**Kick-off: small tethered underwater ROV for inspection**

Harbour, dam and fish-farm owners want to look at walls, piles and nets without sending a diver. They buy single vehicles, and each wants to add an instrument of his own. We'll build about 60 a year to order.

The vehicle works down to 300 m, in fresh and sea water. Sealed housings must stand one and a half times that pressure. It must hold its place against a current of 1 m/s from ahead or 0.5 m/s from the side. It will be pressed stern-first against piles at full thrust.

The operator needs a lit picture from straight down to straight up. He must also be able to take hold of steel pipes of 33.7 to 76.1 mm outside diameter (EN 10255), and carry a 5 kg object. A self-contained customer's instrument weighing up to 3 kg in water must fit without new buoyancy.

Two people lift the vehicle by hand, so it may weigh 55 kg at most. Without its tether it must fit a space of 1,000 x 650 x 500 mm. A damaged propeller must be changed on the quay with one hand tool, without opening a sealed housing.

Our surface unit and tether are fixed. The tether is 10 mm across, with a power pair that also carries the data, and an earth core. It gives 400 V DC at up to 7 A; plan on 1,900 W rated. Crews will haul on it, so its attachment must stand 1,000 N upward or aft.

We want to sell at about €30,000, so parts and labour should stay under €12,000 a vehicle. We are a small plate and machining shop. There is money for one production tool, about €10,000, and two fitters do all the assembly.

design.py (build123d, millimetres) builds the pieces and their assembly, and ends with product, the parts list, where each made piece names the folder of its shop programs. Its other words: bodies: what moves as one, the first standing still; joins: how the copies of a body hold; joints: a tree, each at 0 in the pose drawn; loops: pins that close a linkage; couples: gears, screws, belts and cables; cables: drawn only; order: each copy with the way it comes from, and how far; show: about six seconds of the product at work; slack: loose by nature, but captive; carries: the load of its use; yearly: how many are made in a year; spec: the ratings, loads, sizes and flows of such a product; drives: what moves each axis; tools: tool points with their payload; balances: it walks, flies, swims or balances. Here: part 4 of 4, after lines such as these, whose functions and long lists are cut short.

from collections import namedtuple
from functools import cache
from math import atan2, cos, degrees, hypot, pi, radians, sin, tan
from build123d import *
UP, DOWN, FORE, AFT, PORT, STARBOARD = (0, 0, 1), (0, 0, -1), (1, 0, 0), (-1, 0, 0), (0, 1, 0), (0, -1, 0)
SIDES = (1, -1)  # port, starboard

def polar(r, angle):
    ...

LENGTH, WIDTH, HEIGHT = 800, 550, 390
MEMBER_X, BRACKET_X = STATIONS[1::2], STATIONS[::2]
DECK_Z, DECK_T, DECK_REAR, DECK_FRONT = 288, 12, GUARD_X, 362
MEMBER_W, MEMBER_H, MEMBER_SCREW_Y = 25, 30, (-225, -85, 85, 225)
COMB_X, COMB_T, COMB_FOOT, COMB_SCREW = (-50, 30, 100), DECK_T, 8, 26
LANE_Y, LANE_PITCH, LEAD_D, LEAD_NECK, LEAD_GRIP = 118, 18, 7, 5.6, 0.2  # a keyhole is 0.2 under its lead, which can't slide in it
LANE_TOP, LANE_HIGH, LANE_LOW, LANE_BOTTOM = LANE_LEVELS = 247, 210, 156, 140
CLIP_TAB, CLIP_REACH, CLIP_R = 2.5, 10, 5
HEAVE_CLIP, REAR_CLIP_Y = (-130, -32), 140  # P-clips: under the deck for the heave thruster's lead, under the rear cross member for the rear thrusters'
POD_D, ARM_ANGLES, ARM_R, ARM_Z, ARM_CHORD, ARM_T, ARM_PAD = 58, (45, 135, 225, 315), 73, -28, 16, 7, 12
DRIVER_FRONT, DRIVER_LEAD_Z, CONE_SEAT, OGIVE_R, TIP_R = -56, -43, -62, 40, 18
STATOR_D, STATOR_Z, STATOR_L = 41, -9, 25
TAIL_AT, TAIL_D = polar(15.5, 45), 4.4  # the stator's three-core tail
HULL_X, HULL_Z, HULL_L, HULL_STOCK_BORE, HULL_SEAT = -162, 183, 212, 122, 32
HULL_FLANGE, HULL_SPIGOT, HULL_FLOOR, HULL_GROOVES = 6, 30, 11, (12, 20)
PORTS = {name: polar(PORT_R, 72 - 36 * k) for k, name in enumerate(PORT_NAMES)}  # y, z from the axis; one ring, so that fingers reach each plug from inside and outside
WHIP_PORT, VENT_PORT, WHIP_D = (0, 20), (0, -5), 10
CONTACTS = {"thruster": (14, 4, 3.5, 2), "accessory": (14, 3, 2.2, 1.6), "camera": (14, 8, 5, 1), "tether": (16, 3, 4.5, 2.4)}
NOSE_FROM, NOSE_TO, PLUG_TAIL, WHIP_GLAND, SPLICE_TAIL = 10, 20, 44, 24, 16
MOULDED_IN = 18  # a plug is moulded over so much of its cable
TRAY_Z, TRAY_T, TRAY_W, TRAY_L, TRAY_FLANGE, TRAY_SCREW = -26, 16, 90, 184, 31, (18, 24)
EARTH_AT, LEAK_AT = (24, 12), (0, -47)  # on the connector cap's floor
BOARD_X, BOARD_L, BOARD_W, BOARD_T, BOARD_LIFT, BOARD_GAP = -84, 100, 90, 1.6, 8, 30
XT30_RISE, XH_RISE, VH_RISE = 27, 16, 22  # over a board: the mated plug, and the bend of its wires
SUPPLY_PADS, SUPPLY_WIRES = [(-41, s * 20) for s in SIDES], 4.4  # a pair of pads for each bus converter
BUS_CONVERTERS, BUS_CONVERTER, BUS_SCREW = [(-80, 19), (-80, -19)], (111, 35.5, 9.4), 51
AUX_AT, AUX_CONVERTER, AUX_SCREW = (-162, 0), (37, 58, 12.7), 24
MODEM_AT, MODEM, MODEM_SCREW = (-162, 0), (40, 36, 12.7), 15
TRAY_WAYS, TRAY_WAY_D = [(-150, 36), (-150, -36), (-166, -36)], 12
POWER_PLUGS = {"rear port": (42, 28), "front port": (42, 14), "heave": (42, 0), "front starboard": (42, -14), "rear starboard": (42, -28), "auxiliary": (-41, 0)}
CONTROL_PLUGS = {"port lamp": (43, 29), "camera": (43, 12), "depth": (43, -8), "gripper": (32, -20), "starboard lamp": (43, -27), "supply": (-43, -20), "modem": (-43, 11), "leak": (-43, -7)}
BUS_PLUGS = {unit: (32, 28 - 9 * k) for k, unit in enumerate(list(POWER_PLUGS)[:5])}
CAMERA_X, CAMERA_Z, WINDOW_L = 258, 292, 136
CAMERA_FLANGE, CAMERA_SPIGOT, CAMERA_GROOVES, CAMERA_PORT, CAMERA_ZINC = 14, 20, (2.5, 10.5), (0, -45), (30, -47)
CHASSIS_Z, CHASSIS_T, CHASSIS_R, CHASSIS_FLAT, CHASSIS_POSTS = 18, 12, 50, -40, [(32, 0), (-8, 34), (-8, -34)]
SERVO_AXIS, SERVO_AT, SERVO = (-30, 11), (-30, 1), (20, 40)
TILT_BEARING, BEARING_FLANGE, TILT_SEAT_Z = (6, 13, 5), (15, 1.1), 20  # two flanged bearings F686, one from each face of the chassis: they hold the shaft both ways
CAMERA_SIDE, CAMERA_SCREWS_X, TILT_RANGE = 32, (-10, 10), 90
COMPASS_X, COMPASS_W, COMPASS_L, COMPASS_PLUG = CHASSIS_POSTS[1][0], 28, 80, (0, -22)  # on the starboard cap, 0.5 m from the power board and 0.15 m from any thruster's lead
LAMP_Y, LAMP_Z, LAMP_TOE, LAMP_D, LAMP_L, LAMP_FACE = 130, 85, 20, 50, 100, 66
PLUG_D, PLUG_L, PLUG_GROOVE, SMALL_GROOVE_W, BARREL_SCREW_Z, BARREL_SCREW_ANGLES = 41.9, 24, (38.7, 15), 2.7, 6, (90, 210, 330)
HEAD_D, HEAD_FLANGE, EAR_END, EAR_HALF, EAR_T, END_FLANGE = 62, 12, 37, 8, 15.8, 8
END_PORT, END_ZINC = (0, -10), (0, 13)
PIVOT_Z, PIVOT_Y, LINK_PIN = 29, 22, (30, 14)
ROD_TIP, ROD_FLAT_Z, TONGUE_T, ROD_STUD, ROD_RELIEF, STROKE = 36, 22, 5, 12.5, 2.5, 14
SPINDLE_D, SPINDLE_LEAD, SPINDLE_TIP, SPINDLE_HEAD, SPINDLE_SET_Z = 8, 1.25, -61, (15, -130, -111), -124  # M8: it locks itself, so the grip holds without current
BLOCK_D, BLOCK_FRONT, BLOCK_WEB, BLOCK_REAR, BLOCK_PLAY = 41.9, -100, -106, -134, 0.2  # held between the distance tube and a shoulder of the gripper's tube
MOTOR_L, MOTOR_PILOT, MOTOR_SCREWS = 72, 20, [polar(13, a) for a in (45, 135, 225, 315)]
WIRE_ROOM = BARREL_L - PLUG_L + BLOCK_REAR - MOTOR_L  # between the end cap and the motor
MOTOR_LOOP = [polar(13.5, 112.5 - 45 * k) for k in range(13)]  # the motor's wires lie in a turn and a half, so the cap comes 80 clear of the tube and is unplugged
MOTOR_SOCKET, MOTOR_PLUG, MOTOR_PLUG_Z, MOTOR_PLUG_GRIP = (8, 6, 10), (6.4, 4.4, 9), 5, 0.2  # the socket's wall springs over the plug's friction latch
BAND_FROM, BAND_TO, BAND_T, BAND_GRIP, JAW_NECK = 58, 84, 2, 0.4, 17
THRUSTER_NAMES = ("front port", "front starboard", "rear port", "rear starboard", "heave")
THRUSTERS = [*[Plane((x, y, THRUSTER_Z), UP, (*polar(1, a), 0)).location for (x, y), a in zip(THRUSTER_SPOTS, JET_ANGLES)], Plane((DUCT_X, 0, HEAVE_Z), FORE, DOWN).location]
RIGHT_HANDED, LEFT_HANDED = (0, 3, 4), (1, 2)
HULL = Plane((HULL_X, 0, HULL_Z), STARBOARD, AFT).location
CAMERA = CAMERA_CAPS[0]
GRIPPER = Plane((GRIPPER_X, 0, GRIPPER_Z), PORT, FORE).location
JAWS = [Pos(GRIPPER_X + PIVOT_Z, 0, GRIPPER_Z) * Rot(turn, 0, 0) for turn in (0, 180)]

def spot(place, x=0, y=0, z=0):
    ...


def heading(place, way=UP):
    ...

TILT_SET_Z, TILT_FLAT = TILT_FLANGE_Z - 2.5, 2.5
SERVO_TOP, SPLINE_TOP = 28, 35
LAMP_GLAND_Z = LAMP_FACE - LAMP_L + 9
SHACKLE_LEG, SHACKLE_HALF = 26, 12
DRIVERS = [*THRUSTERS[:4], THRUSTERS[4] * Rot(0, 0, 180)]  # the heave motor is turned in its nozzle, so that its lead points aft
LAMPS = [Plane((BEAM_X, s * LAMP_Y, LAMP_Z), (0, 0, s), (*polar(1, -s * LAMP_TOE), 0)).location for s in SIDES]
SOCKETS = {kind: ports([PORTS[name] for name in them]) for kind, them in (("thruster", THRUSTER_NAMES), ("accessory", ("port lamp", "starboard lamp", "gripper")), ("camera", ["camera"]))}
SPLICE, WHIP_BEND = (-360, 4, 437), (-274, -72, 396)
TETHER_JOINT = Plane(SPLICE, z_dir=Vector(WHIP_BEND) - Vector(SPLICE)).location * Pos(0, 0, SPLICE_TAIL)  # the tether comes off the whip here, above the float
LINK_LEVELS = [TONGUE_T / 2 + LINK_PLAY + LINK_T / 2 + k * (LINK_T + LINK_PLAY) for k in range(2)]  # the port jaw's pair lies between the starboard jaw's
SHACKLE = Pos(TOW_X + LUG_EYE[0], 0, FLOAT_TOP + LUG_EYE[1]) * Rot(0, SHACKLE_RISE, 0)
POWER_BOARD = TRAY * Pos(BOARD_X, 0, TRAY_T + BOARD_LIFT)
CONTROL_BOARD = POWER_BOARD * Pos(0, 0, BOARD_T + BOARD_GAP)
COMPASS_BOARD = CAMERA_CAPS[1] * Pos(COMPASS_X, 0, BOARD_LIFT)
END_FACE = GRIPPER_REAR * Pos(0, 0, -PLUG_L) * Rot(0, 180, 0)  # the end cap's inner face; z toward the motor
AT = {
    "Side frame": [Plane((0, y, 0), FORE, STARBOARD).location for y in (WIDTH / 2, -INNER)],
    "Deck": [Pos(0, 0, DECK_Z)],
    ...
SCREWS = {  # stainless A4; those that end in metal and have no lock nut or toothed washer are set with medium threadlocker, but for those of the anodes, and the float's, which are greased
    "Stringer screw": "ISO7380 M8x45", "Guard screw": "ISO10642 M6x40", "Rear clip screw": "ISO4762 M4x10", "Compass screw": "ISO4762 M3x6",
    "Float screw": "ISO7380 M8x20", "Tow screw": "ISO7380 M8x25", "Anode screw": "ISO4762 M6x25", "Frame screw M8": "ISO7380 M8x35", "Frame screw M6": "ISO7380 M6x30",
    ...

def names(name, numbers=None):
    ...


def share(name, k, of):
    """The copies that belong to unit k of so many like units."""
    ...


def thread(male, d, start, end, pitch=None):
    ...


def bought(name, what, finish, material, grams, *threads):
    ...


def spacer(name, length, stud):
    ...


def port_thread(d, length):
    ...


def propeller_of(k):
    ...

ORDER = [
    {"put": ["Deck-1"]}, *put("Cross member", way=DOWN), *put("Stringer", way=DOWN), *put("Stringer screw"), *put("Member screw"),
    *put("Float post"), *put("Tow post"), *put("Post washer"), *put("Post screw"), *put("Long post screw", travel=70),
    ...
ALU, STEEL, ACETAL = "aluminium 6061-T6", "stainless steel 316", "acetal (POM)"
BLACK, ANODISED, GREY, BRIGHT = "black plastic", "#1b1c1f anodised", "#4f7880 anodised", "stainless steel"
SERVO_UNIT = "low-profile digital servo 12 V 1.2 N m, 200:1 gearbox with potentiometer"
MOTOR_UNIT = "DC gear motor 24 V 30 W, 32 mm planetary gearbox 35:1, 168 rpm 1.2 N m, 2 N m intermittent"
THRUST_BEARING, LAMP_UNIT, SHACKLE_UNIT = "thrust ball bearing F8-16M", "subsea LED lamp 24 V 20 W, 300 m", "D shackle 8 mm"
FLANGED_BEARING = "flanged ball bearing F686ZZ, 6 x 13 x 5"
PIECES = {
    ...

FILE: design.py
    **bought("Collar", "shaft collar DIN 705 A8", BRIGHT, STEEL, 9, thread(False, 4, (4, 0, 4), (8, 0, 4))),
    **{name: piece for kind, amps in (("thruster", 15), ("accessory", 5), ("camera", 2)) for name, piece in {
        **bought(f"{kind.title()} connector", f"wet-mate bulkhead connector M12 x 1.5 with face seal, keyed, {CONTACTS[kind][1]} contacts, 300 V {amps} A", BRIGHT, STEEL, 38, port_thread(12, 20)),
        **bought(f"{kind.title()} plug", f"moulded wet-mate plug with locking sleeve, keyed, {CONTACTS[kind][1]} pins, 300 V {amps} A", "black rubber", ACETAL, 14)}.items()},
    **bought("Tether plug", "moulded wet-mate in-line plug, keyed, 3 sunk contacts, 600 V 10 A", "black rubber", ACETAL, 16),
    **bought("Whip socket", "moulded wet-mate in-line socket with locking sleeve, keyed, 3 pins with leading earth, 600 V 10 A", "black rubber", ACETAL, 18),
    **bought("Whip penetrator", "potted cable penetrator M16 x 1.5 with face seal, for a 10 mm cable", BRIGHT, STEEL, 62, port_thread(16, 20)),
    **bought("Hull washer", "countersunk toothed lock washer DIN 6798 V 4.3, A4", BRIGHT, STEEL, 0.1),
    **bought("Depth sensor", "pressure and temperature sensor 50 bar 3.3 V, I2C, M10 with face seal", BRIGHT, STEEL, 24, port_thread(10, 20)),
    **bought("Vent plug", "vent plug M10 with face seal", BRIGHT, STEEL, 24, port_thread(10, 16)),
    **bought("Penetrator", "potted cable penetrator M10 with face seal", BRIGHT, STEEL, 18, port_thread(10, 16)),
    **bought("Tray grommet", "push-in nylon cable grommet for a 12 hole, ribbed", BLACK, "PA6", 0.4),
    **bought("Cable clip", "nylon P-clip for a 7 mm cable", BLACK, "PA6", 0.8),
    **bought("Earth lug", "crimp ring terminal M4 for the earth wire, toothed", "tinned copper", "copper", 1),
    **bought("Leak probe", "leak probe with sponge tip, 3.3 V, self-adhesive", "white plastic", "ABS", 0.2),
    **bought("Desiccant", "silica gel sachet 5 g, self-adhesive", "white plastic", "card", 5),
    **bought("Bus converter", "isolated DC-DC bus converter 400 V to 48 V 1750 W, with input fuse", "dark grey paint", ALU, 145),
    **bought("Auxiliary converter", "non-isolated DC-DC quarter brick 48 V to 24 V 300 W, common return", "dark grey paint", ALU, 70),
    **bought("Tether modem", "power-line Ethernet modem 12 V 3 W with fused 400 V coupler, 100BASE-TX and serial port", "blue plastic", "ABS", 28),
    **spacer("Low spacer", BOARD_LIFT, 6), **spacer("High spacer", BOARD_GAP, 6), **spacer("Chassis spacer", CHASSIS_Z, 6),
    **bought("Servo", SERVO_UNIT, BLACK, "ABS", 44), **bought("Servo output", SERVO_UNIT, "brass", "brass C360", 1.2, thread(False, 3, (0, 0, SPLINE_TOP - SERVO_TOP), (0, 0, 0))),
    **bought("Servo pulley", "GT2 timing pulley 30 teeth with 25T servo spline", "aluminium", ALU, 6),
    **bought("Tilt pulley", "GT2 timing pulley 30 teeth, 6 bore", "aluminium", ALU, 8, thread(False, 3, (0, 3, TILT_SET_Z), (0, 8, TILT_SET_Z))),
    **bought("Tilt belt", "timing belt GT2-124, 6 wide", "black rubber", "rubber", 1),
    **bought("Camera", "HD network camera module 12 V 3 W with wide lens, 100BASE-TX", "black paint", ALU, 90, *[thread(False, 3, (x, -CAMERA_SIDE / 2, 0), (x, 6 - CAMERA_SIDE / 2, 0)) for x in CAMERA_SCREWS_X]),
    **bought("Lamp", LAMP_UNIT, ANODISED, ALU, 330), **bought("Lamp glass", LAMP_UNIT, "clear", "glass", 14),
    **bought("Rod pin", "grooved pin ISO 8742 6 x 16, A4", BRIGHT, STEEL, 3.5), **bought("Pivot pin", "grooved pin ISO 8742 6 x 32, A4", BRIGHT, STEEL, 7.2),
    **bought("Pad pin", "grooved pin ISO 8745 6 x 32, A4", BRIGHT, STEEL, 7.2),
    **bought("Guide pin", "ground shaft 6 h6 x 100, stainless", BRIGHT, STEEL, 22), **bought("Rod buffer", "polyurethane buffer ring 12 x 20 x 8, 90 Shore A", "orange plastic", "TPU", 2),
    **bought("Rod wiper", "rod wiper seal 12 x 18 x 4", "black rubber", "rubber NBR", 1),
    **bought("Thrust bearing seat", THRUST_BEARING, "steel", "bearing steel 100Cr6", 2.5), **bought("Thrust bearing race", THRUST_BEARING, "steel", "bearing steel 100Cr6", 1.5),
    **bought("Gripper motor", MOTOR_UNIT, "steel", "steel", 260, *[thread(False, 3, (*p, 0), (*p, -8)) for p in MOTOR_SCREWS]), **bought("Gripper motor shaft", MOTOR_UNIT, "steel", "steel", 3),
    **bought("Motor socket", "keyed latching socket, 2 contacts, 50 V 3 A", "white plastic", "PA6", 0.5), **bought("Motor plug", "keyed latching crimp plug, 2 contacts, 50 V 3 A", "white plastic", "PA6", 0.3),
    **{name: {"bought": size, "material": "rubber NBR"} for name, size in {"Housing O-ring": "ORING 118x3.5", "Gripper O-ring": "ORING 38x2", "Rod O-ring": "ORING 11.5x2"}.items()},
    **bought("Tilt bearing outer", FLANGED_BEARING, "steel", "bearing steel 100Cr6", 2.2), **bought("Tilt bearing inner", FLANGED_BEARING, "steel", "bearing steel 100Cr6", 0.8),
    "Foot insert": {"bought": "INSERT M5x10"}, "Arm insert": {"bought": "INSERT M3x6"},
    **{name: {"bought": size, "material": STEEL, "finish": BRIGHT} for name, size in {
        **SCREWS, "Comb screw": "TAPPING 3.5x16", "Frame nut": "ISO7040 M8", "Deck nut": "ISO7040 M6",
        "Frame washer M8": "ISO7089 M8", "Frame washer M6": "ISO7089 M6", "Frame washer M5": "ISO7089 M5", "Shaft washer": "ISO7089 M3",
        "Cap washer": "ISO7089 M8", "Gripper clamp washer": "ISO7089 M6",
        "Stop pin": "ISO2338 4x28", "Spindle lock nut": "ISO4035 M8", "Clip screw": "TAPPING 3.5x13", "Guard edge screw": "TAPPING 4.8x32"}.items()}}


def pairs(first, second, how):
    """Joins each copy of first to the copy of second that it belongs to."""
    return [[a, f"{second}-{k * len(AT[second]) // len(AT[first]) + 1}", how] for k, a in enumerate(names(first))]


def rotor_of(k):
    prop, n = propeller_of(k)
    return [*[f"{name}-{k + 1}" for name in ("Rotor shaft", "Rotor bell", "Thrust washer", "Magnet ring", "Collar", "Collar screw", "Tail cone")], f"{prop}-{n + 1}",
            *names("Propeller screw", share("Propeller screw", k, len(THRUSTERS)))]


def route(d, *corners, finish="black rubber", radius=None, longest=100, start="frame"):
    """A cable that runs straight from corner to corner and rounds each of them."""
    points, radius = [Vector(c) for c in corners], radius or 3.3 * d
    ways = [(b - a).normalized() for a, b in zip(points, points[1:])]
    stops = [(points[0], ways[0])]
    for last, p, before, after in zip(points, points[1:], ways, ways[1:]):
        reach = min(radius * tan(radians(before.get_angle(after)) / 2), longest, (p - last).length)
        stops += [(p - before * reach, before), (p + after * reach, after)]
    stops.append((points[-1], ways[-1]))
    stops = [stop for stop, following in zip(stops, stops[1:]) if (following[0] - stop[0]).dot(stop[1]) > 0.5] + stops[-1:]
    return {"d": d, "finish": finish, "through": [[start if k == 0 else "frame", [round(v, 2) for v in p], [round(v, 3) for v in way]] for k, (p, way) in enumerate(stops)]}


def two_wires(d, *corners, across=PORT):
    """Plus and minus, side by side."""
    return [route(d, *[Vector(c) + Vector(across) * (s * 0.55 * d) for c in corners], finish=colour) for s, colour in zip(SIDES, (RED, BLACK))]


def at_port(port, x):
    y, z = {**PORTS, "whip": WHIP_PORT}[port]
    return x, y, HULL_Z + z


def into_plug(port, y, z=None):
    """In from the side, and round into the plug."""
    bend = at_port(port, PLUG_BEND)
    return (PLUG_BEND, y, z or bend[2]), bend, at_port(port, PLUG_END)


def driver_lead(k, z):
    x, y, top = spot(DRIVERS[k], POD_D / 2 + 4, 0, DRIVER_LEAD_Z)
    return (x, y, top), (x, y, z)


def combed(s, *keyholes):
    """Aft through one side's combs, ending with the rearmost: each keyhole is (1 in the outer edge or -1 in the inner, its height)."""
    return [(x + reach, s * (LANE_Y + edge * LANE_PITCH / 2), z) for x, (edge, z) in zip(COMB_X[len(keyholes) - 1::-1], keyholes) for reach in (COMB_REACH, -COMB_REACH)]


def to_plug(port, corners):
    """From the rearmost comb's keyhole."""
    return *corners[:-1], *into_plug(port, *corners[-1][1:])


def onto(board, plug, rise=XH_RISE):
    """Down into a board's plug."""
    return spot(board, *plug, BOARD_T + rise), spot(board, *plug, BOARD_T)


def hull(x, y, z):
    """From the middle of the connector cap's floor."""
    return HULL_X - HULL_FLOOR + x, y, HULL_Z + z


def up_to_control(d, start, y, plug):
    """From the cap's floor below the tray, past the tray's neck, to the control board."""
    over, end = onto(CONTROL_BOARD, CONTROL_PLUGS[plug])
    x, below = -4 - 3.3 * d, [(y, -32)] * (start[1] < -32)
    return route(d, hull(-3, *start), hull(x, *start), *[hull(x, *p) for p in below], hull(x, y, 12), (hull(-26, 0, 0)[0], over[1], over[2]), over, end, finish="grey plastic")


def motor_loop(k):
    """One of the gripper motor's two wires, from its plug round the tube to the motor's back."""
    plug_top, last = MOTOR_PLUG_Z + MOTOR_PLUG[2], len(MOTOR_LOOP) - 1
    rise = (WIRE_ROOM - plug_top - 13) / last
    turns = [(x, y + k * (n in (0, last)), plug_top + 6.5 + n * rise - k) for n, (x, y) in enumerate(MOTOR_LOOP)]
    return (*turns[0][:2], plug_top), *turns, (*turns[-1][:2], WIRE_ROOM)


PLUG_END, STUB_END = HULL_X + HULL_FLANGE + PLUG_TAIL - MOULDED_IN, HULL_X + HULL_FLANGE - 20
PLUG_BEND, COMB_REACH = HULL_X + HULL_FLANGE + PLUG_TAIL + 22, 20
SIDE_NAMES, RED = {1: "port", -1: "starboard"}, "red plastic"
GRIP_END, WHIP_END = (-420, 0, 495), HULL_X + HULL_FLANGE + WHIP_GLAND
BUS_LOW, AUX_LOW, TRAY_TOP = TRAY_Z - BUS_CONVERTER[2], TRAY_Z - AUX_CONVERTER[2], TRAY_Z + TRAY_T

TETHER_CABLES = [
    route(WHIP_D, *[spot(TETHER_JOINT, z=z - SPLICE_TAIL) for z in (MOULDED_IN, 0, -18)], GRIP_END, (-492, 0, 540), (-560, 0, 610), (-577, 0, 700), (-548, 0, 785), (-475, 0, 857), (-355, 0, 920), (-215, 0, 955), (-70, 0, 972),
          (70, 0, 970), (325, 0, 940), finish="#e3df3a plastic", radius=2000, longest=40),
    route(WHIP_D, spot(TETHER_JOINT, z=PLUG_TAIL - MOULDED_IN), WHIP_BEND, (-250, 0, 407), (-156, 0, 345), (-152, 0, 300), (WHIP_END + 30, 0, 247), at_port("whip", WHIP_END + 30),
          at_port("whip", WHIP_END), radius=30),
    *[route(3, spot(SHACKLE, -SHACKLE_LEG - SHACKLE_HALF - 2, 6 * s), (-335, 22 * s, 462 + 8 * s), (GRIP_END[0], 6 * s, GRIP_END[2]), radius=300, start="shackle") for s in SIDES]]  # the grip's two legs
REAR_LEAD_Z, HEAVE_LEAD_Z = DECK_Z - MEMBER_H - CLIP_R, DECK_Z - CLIP_R
WET_LEADS = [  # between two holds, none is long enough to reach a propeller
    *[route(LEAD_D, *driver_lead(k, LANE_TOP), *to_plug(f"front {SIDE_NAMES[s]}", combed(s, (1, LANE_TOP), (1, LANE_HIGH), (1, LANE_HIGH)))) for k, s in enumerate(SIDES)],
    *[route(LEAD_D, *driver_lead(k + 2, REAR_LEAD_Z), *[(MEMBER_X[0] + x, s * REAR_CLIP_Y, REAR_LEAD_Z) for x in (-20, 22)], *into_plug(f"rear {SIDE_NAMES[s]}", s * 85)) for k, s in enumerate(SIDES)],
    route(LEAD_D, driver_lead(4, 0)[0], *[(HEAVE_CLIP[0], y, HEAVE_LEAD_Z) for y in (0, -64)], *into_plug("heave", -64)),
    *[route(LEAD_D, *[spot(place, 0, LAMP_D / 2 + out, LAMP_GLAND_Z) for out in (6, 31)], (175, s * 85, 100), *to_plug(f"{SIDE_NAMES[s]} lamp", combed(s, (-1, LANE_BOTTOM), (1, LANE_LOW), (1, LANE_LOW))))
      for place, s in zip(LAMPS, SIDES)],
    route(LEAD_D, spot(AT["Penetrator"][0], z=20), spot(AT["Penetrator"][0], z=48), *to_plug("camera", combed(1, (-1, LANE_TOP), (-1, LANE_HIGH), (-1, LANE_BOTTOM)))),
    route(LEAD_D, spot(AT["Penetrator"][1], z=20), spot(AT["Penetrator"][1], z=44), (35, -50, 96), *to_plug("gripper", combed(-1, (-1, LANE_BOTTOM))))]
DRY_WIRES = [
    *[route(TAIL_D, *[spot(place, *TAIL_AT, z) for z in (STATOR_Z, STATOR_Z - MOULDED_IN)]) for place in DRIVERS],  # from the stator's potting to the pins, inside its plug
    route(2.5, at_port("whip", STUB_END), at_port("whip", STUB_END - 16), *[spot(HULL, EARTH_AT[0], EARTH_AT[1] + y, HULL_FLOOR + z) for y, z in ((24, 19), (24, 2), (14.5, 2))], finish="#7fb81e plastic", radius=7.5),  # earth
    *two_wires(2.2, at_port("whip", STUB_END), at_port("whip", STUB_END - 14), hull(-17, 35, 14), hull(-17, 35, -32), hull(-17, 22, -43), hull(-42, 22, -43), hull(-42, 22, BUS_LOW)),
    *two_wires(2.2, hull(-50, 14, BUS_LOW), hull(-50, 14, -44), hull(-50, -19, -44), hull(-50, -19, BUS_LOW), across=FORE),
    route(4, at_port("whip", STUB_END), at_port("whip", STUB_END - 17), hull(-20, 0, TRAY_TOP + 2.5), hull(MODEM_AT[0] + MODEM[0] / 2, 0, TRAY_TOP + 2.5)),  # a sheathed pair, along the earthed tray
    *[route(4, hull(-118, y + 3 * k, BUS_LOW), hull(-118, y + 3 * k, -48), *[hull(way[0], way[1] + 2.2 * k, z) for z in (-48, 14)], *onto(POWER_BOARD, (pad[0], pad[1] + SUPPLY_WIRES * k), 14),
            finish=colour, radius=12) for (_, y), way, pad in zip(BUS_CONVERTERS, TRAY_WAYS, SUPPLY_PADS) for k, colour in zip(SIDES, (RED, BLACK))],
    *[wire for unit in THRUSTER_NAMES
      for wire in two_wires(2.2, at_port(unit, STUB_END), at_port(unit, STUB_END - 11), spot(POWER_BOARD, 56, POWER_PLUGS[unit][1], BOARD_T + XT30_RISE), *onto(POWER_BOARD, POWER_PLUGS[unit], XT30_RISE))],
    *[route(1.5, at_port(unit, STUB_END), at_port(unit, STUB_END - 7), hull(-26, plug[1], 50), *onto(CONTROL_BOARD, plug, XH_RISE + 3), finish="blue plastic") for unit, plug in BUS_PLUGS.items()],
    *two_wires(1.8, *onto(POWER_BOARD, POWER_PLUGS["auxiliary"], XT30_RISE)[::-1], hull(-164, -36, 26), hull(-164, -36, -45), hull(-164, -12, -45), hull(-164, -12, AUX_LOW)),
    *two_wires(1.8, hull(-174, 0, AUX_LOW), hull(-174, 0, -45), hull(-168, -36, -45), hull(-168, -36, 20), hull(-150, -20, 53), *onto(CONTROL_BOARD, CONTROL_PLUGS["supply"], VH_RISE)),
    route(3, *onto(CONTROL_BOARD, CONTROL_PLUGS["modem"], VH_RISE)[::-1], hull(-158, 11, 53), hull(-158, 11, TRAY_TOP + MODEM[2]), finish="grey plastic"),
    *[up_to_control(d, PORTS[port], y, port) for port, d, y in (("port lamp", 2, 41), ("starboard lamp", 2, -41), ("camera", 2.5, 31), ("gripper", 2, -35))], up_to_control(1.5, LEAK_AT, -31, "leak"),
    route(2, at_port("depth", STUB_END), at_port("depth", STUB_END - 9), *onto(CONTROL_BOARD, CONTROL_PLUGS["depth"]), finish="grey plastic"),
    route(3, *[spot(CAMERA, *p) for p in ((0, 0, (WINDOW_L + CAMERA_SIDE) / 2), (0, 0, 106), (-34, -34, 106), (-34, -34, 42), (0, -46, 42), (*CAMERA_PORT, 2))], start="cradle"),  # it leaves along the tilt axis
    *[route(1.2, *[spot(CAMERA, *p) for p in ((SERVO_AT[0] + k * 1.3, -19, 7), (SERVO_AT[0] + k * 1.3, -34 + k, 7), (k * 1.3, CAMERA_PORT[1], 12), (k * 1.3, CAMERA_PORT[1], 2))], finish=colour)
      for k, colour in ((-1, BLACK), (0, RED), (1, "white plastic"))],
    route(2.5, *[spot(COMPASS_BOARD, *COMPASS_PLUG, z) for z in (BOARD_T, BOARD_T + XH_RISE + 1)], *[spot(CAMERA, *polar(45, 45 * k - 22.5), 110) for k in range(6)],  # the loop lets the cap come off
          *[spot(CAMERA, *p) for p in ((*polar(45, 202.5), 48), (-4, -50, 48), (-2, -48, 2))], finish="grey plastic", radius=40, longest=16),
    *[route(1.6, *[spot(END_FACE, *p) for p in ((k, END_PORT[1], END_FLANGE + PLUG_L - 48), (k, END_PORT[1], 6), (MOTOR_LOOP[0][0] + k, 0, 6), (MOTOR_LOOP[0][0] + k, MOTOR_LOOP[0][1] - MOTOR_SOCKET[1] / 2, 3))],
            finish=colour) for k, colour in zip(SIDES, (RED, BLACK))],
    *[route(1.6, *[spot(END_FACE, *p) for p in motor_loop(k)], finish=colour, radius=12, longest=5) for k, colour in zip(SIDES, (RED, BLACK))]]

LINKS = {f"{SIDE_NAMES[s]} link {k + 1}": (f"{SIDE_NAMES[s]} jaw", jaw, side * z) for s, jaw, z in zip(SIDES, JAWS, LINK_LEVELS) for k, side in enumerate(SIDES)}
GRIP_TURNS = STROKE / SPINDLE_LEAD * 360
PROP_SPEED = 2000 * 6  # degrees a second
product = {
    "name": "Tethered inspection ROV", "yearly": 60, "pieces": PIECES,
    "balances": True,  # it swims, held level by its buoyancy alone; on deck it stands on its skids
    "bodies": {"frame": ["Deck-1"], **{f"{unit} rotor": rotor_of(k) for k, unit in enumerate(THRUSTER_NAMES)},
               "cradle": [c for name in ("Tilt shaft", "Tilt pulley", "Pulley set screw", "Tilt bearing inner", "Shaft washer", "Shaft screw", "Camera cradle", "Cradle screw", "Camera", "Camera screw") for c in names(name)],
               "servo horn": ["Servo output-1", "Servo pulley-1", "Servo pulley screw-1"],
               "spindle": ["Spindle-1", "Gripper motor shaft-1", "Spindle set screw-1", *names("Spindle lock nut"), *names("Thrust bearing race")],
               "rod": ["Push rod-1", "Spindle nut-1", "Rod pin-1", "Rod buffer-1"],
               "shackle": ["Shackle-1", "Shackle pin-1"], **{link: [copy] for link, copy in zip(LINKS, names("Jaw link"))},
               **{f"{SIDE_NAMES[s]} jaw": [f"{name}-{k + 1}" for name in ("Jaw", "Jaw sleeve", "Jaw pad", "Link pin", "Pad pin")] for k, s in enumerate(SIDES)}},
    "joins": [*pairs("Stator", "Bearing tube", "glue"), *pairs("Magnet ring", "Rotor bell", "glue"), *pairs("Rotor shaft", "Rotor bell", "press"), *pairs("Rotor bush", "Bearing tube", "press"),
              *pairs("Thrust washer", "Rotor bell", "glue"), *pairs("Phase plug", "Thruster driver", "press"), ["Motor socket-1", "Gripper end cap-1", "glue"], ["Motor plug-1", "Motor socket-1", "press"],
              *pairs("Foot insert", "Nozzle", "press"), *pairs("Arm insert", "Stator base", "press"),  # knurled, and pushed in hot
              *pairs("Accessory insert", "Float", "glue"), *pairs("Tray grommet", "Tray", "press"), ["Leak probe-1", "Connector cap-1", "glue"],
              ["Tether plug-1", "Whip socket-1", "press"],
              *[join for kind in SOCKETS for join in pairs(f"{kind.title()} plug", f"{kind.title()} connector", "press")],  # pushed on, then held by their screwed sleeves
              ["Desiccant-1", "Rear cap-1", "glue"], ["Desiccant-2", "Camera cap-2", "glue"], *pairs("Hull strap", "Hull tube", "clamp"), *pairs("Lamp clamp", "Lamp", "clamp"),
              *pairs("Guide pin", "Gripper head", "press"), *pairs("Tilt bearing outer", "Tilt chassis", "press"), *pairs("Stop pin", "Tilt chassis", "press"),
              ["Rod wiper-1", "Gripper head-1", "press"], ["Push rod-1", "Spindle nut-1", "glue"],  # screwed in, clocked to the ears, and set with retaining compound
              ["Rod pin-1", "Push rod-1", "press"], *pairs("Pivot pin", "Gripper head", "press"), *pairs("Link pin", "Jaw", "press"), *pairs("Pad pin", "Jaw", "press"),
              *pairs("Jaw sleeve", "Jaw", "press"), ["Rod buffer-1", "Push rod-1", "press"]],  # stretched on
    "joints": [*[{"name": unit, "type": "hinge", "on": "frame", "moves": f"{unit} rotor", "at": spot(place), "axis": heading(place)} for unit, place in zip(THRUSTER_NAMES, THRUSTERS)],
               {"name": "tilt servo", "type": "hinge", "on": "frame", "moves": "servo horn", "at": spot(CAMERA, *SERVO_AXIS, SERVO_TOP), "axis": STARBOARD, "range": [-TILT_RANGE, TILT_RANGE]},
               {"name": "camera tilt", "type": "hinge", "on": "frame", "moves": "cradle", "at": spot(CAMERA, z=TILT_SEAT_Z), "axis": STARBOARD, "range": [-TILT_RANGE, TILT_RANGE]},
               {"name": "grip", "type": "hinge", "on": "frame", "moves": "spindle", "at": spot(GRIPPER, z=BLOCK_WEB), "axis": AFT, "range": [0, GRIP_TURNS]},
               {"name": "shackle", "type": "hinge", "on": "frame", "moves": "shackle", "at": spot(SHACKLE), "axis": PORT, "slack": True},
               {"name": "rod", "type": "slide", "on": "frame", "moves": "rod", "at": spot(GRIPPER), "axis": FORE, "range": [0, STROKE]},
               *[{"name": link, "type": "hinge", "on": "rod", "moves": link, "at": spot(place, z=z), "axis": heading(place)} for link, (_, place, z) in LINKS.items()],
               *[{"name": f"{side} jaw", "type": "hinge", "on": "frame", "moves": f"{side} jaw", "at": spot(place, 0, PIVOT_Y), "axis": heading(place)} for side, place in zip(("port", "starboard"), JAWS)]],
    "loops": [{"between": [link, jaw], "at": spot(place, *LINK_PIN, z), "axis": UP} for link, (jaw, place, z) in LINKS.items()],
    "couples": [{"follows": "camera tilt", "drive": "tilt servo", "between": ["Tilt pulley-1", "Servo pulley-1"], "belt": "Tilt belt-1"},
                {"follows": "rod", "drive": "grip", "ratio": SPINDLE_LEAD / 360, "between": ["Spindle nut-1", "Spindle-1"]}],
    "drives": [*[{"joint": unit, "by": [f"Stator-{k + 1}", f"Magnet ring-{k + 1}"], "rated": 1.3, "peak": 1.8, "speed": PROP_SPEED} for k, unit in enumerate(THRUSTER_NAMES)],
               {"joint": "tilt servo", "by": ["Servo-1", "Servo output-1"], "rated": 0.4, "peak": 1.2, "speed": 40},
               {"joint": "grip", "by": ["Gripper motor-1", "Gripper motor shaft-1"], "rated": 1.2, "peak": 1.8, "speed": 1008}],  # its bridge allows the peak only for backing off
    "tools": [{"on": "Jaw-1", "at": spot(JAWS[0], (BAND_FROM + BAND_TO) / 2), "payload_kg": 5}],
    # Rails:
    #   400 V, 7 A   surface unit -> tether -> in-line plug -> whip -> penetrator -> two fused bus converters, and the modem's coupler. The surface stop button opens this supply,
    #                and so does its insulation monitor. The earth core ends on a screw of its own in the connector cap; the hull's screws bond tube and rear cap to it.
    #   48 V, 39 A   (53 A at the drives' peak, of 73 A) bus converters -> power board -> one 15 A fuse and one lead for each thruster's driver (7.3 A, 10 A peak),
    #                and a 7 A fuse for the auxiliary converter.
    #   24 V, 4 A    (of 12 A) auxiliary converter -> 5 A fuse on the control board -> two lamps (0.8 A, a 1.5 A fuse and a dimming MOSFET each)
    #                and the gripper's motor (DRV8870 bridge: 1.5 A, and 2.2 A for backing off; the processor reads the current and stops at a stall).
    #   12 V, 2 A    short-proof regulator on the control board -> by the camera's lead, the camera (0.25 A), the tilt servo (1 A stalled) and the compass board (0.02 A).
    #   12 V, 1 A    regulator on the control board -> modem (0.25 A).
    #   3.3 V, 0.1 A regulator on the control board -> processor, RS-485 driver, attitude sensor, leak probe and depth sensor.
    # The three regulators hang on a reservoir that bridges the time in which a lamp's fuse clears. All rails below 400 V share one return.
    # The camera's two Ethernet pairs run in its lead and across the control board to the modem; the lead's eighth core brings the compass's serial line to the processor.
    # Each thruster's lead also carries the RS-485 pair, to a socket of its own; its driver reads speed from back-EMF and stops within a second of losing the bus. No axis has a brake.
    # Sheathed leads and signal bundles are drawn as one cable each
    "cables": TETHER_CABLES + WET_LEADS + DRY_WIRES,
    "order": ORDER,
    "show": [{"move": {"heave": 720, "tilt servo": 60}, "seconds": 1.2}, {"light": True, "seconds": 0.3},
             {"move": {**{unit: 1080 * (1 if k in RIGHT_HANDED else -1) * (1 if k > 1 else -1) for k, unit in enumerate(THRUSTER_NAMES[:4])}, "tilt servo": -45, "grip": GRIP_TURNS}, "seconds": 4},
             {"move": {"grip": 0, "tilt servo": 0, "heave": -720}, "seconds": 4}],
    "carries": [{"on": ["Skid beam-1"], "newtons": 50}],
    "spec": {"grams": 50000,
             "size": [None, WIDTH, None], "volts": 400, "watts": 1900, "ip": 68,
             "work": [{"drive": "grip", "by": "motor", "out": "rod", "travel": STROKE, "newtons": 1000, "rated": 1200}],
             "loads": [{"on": "Tow bracket-1", "newtons": 1000, "way": way} for way in (UP, AFT)]},
}
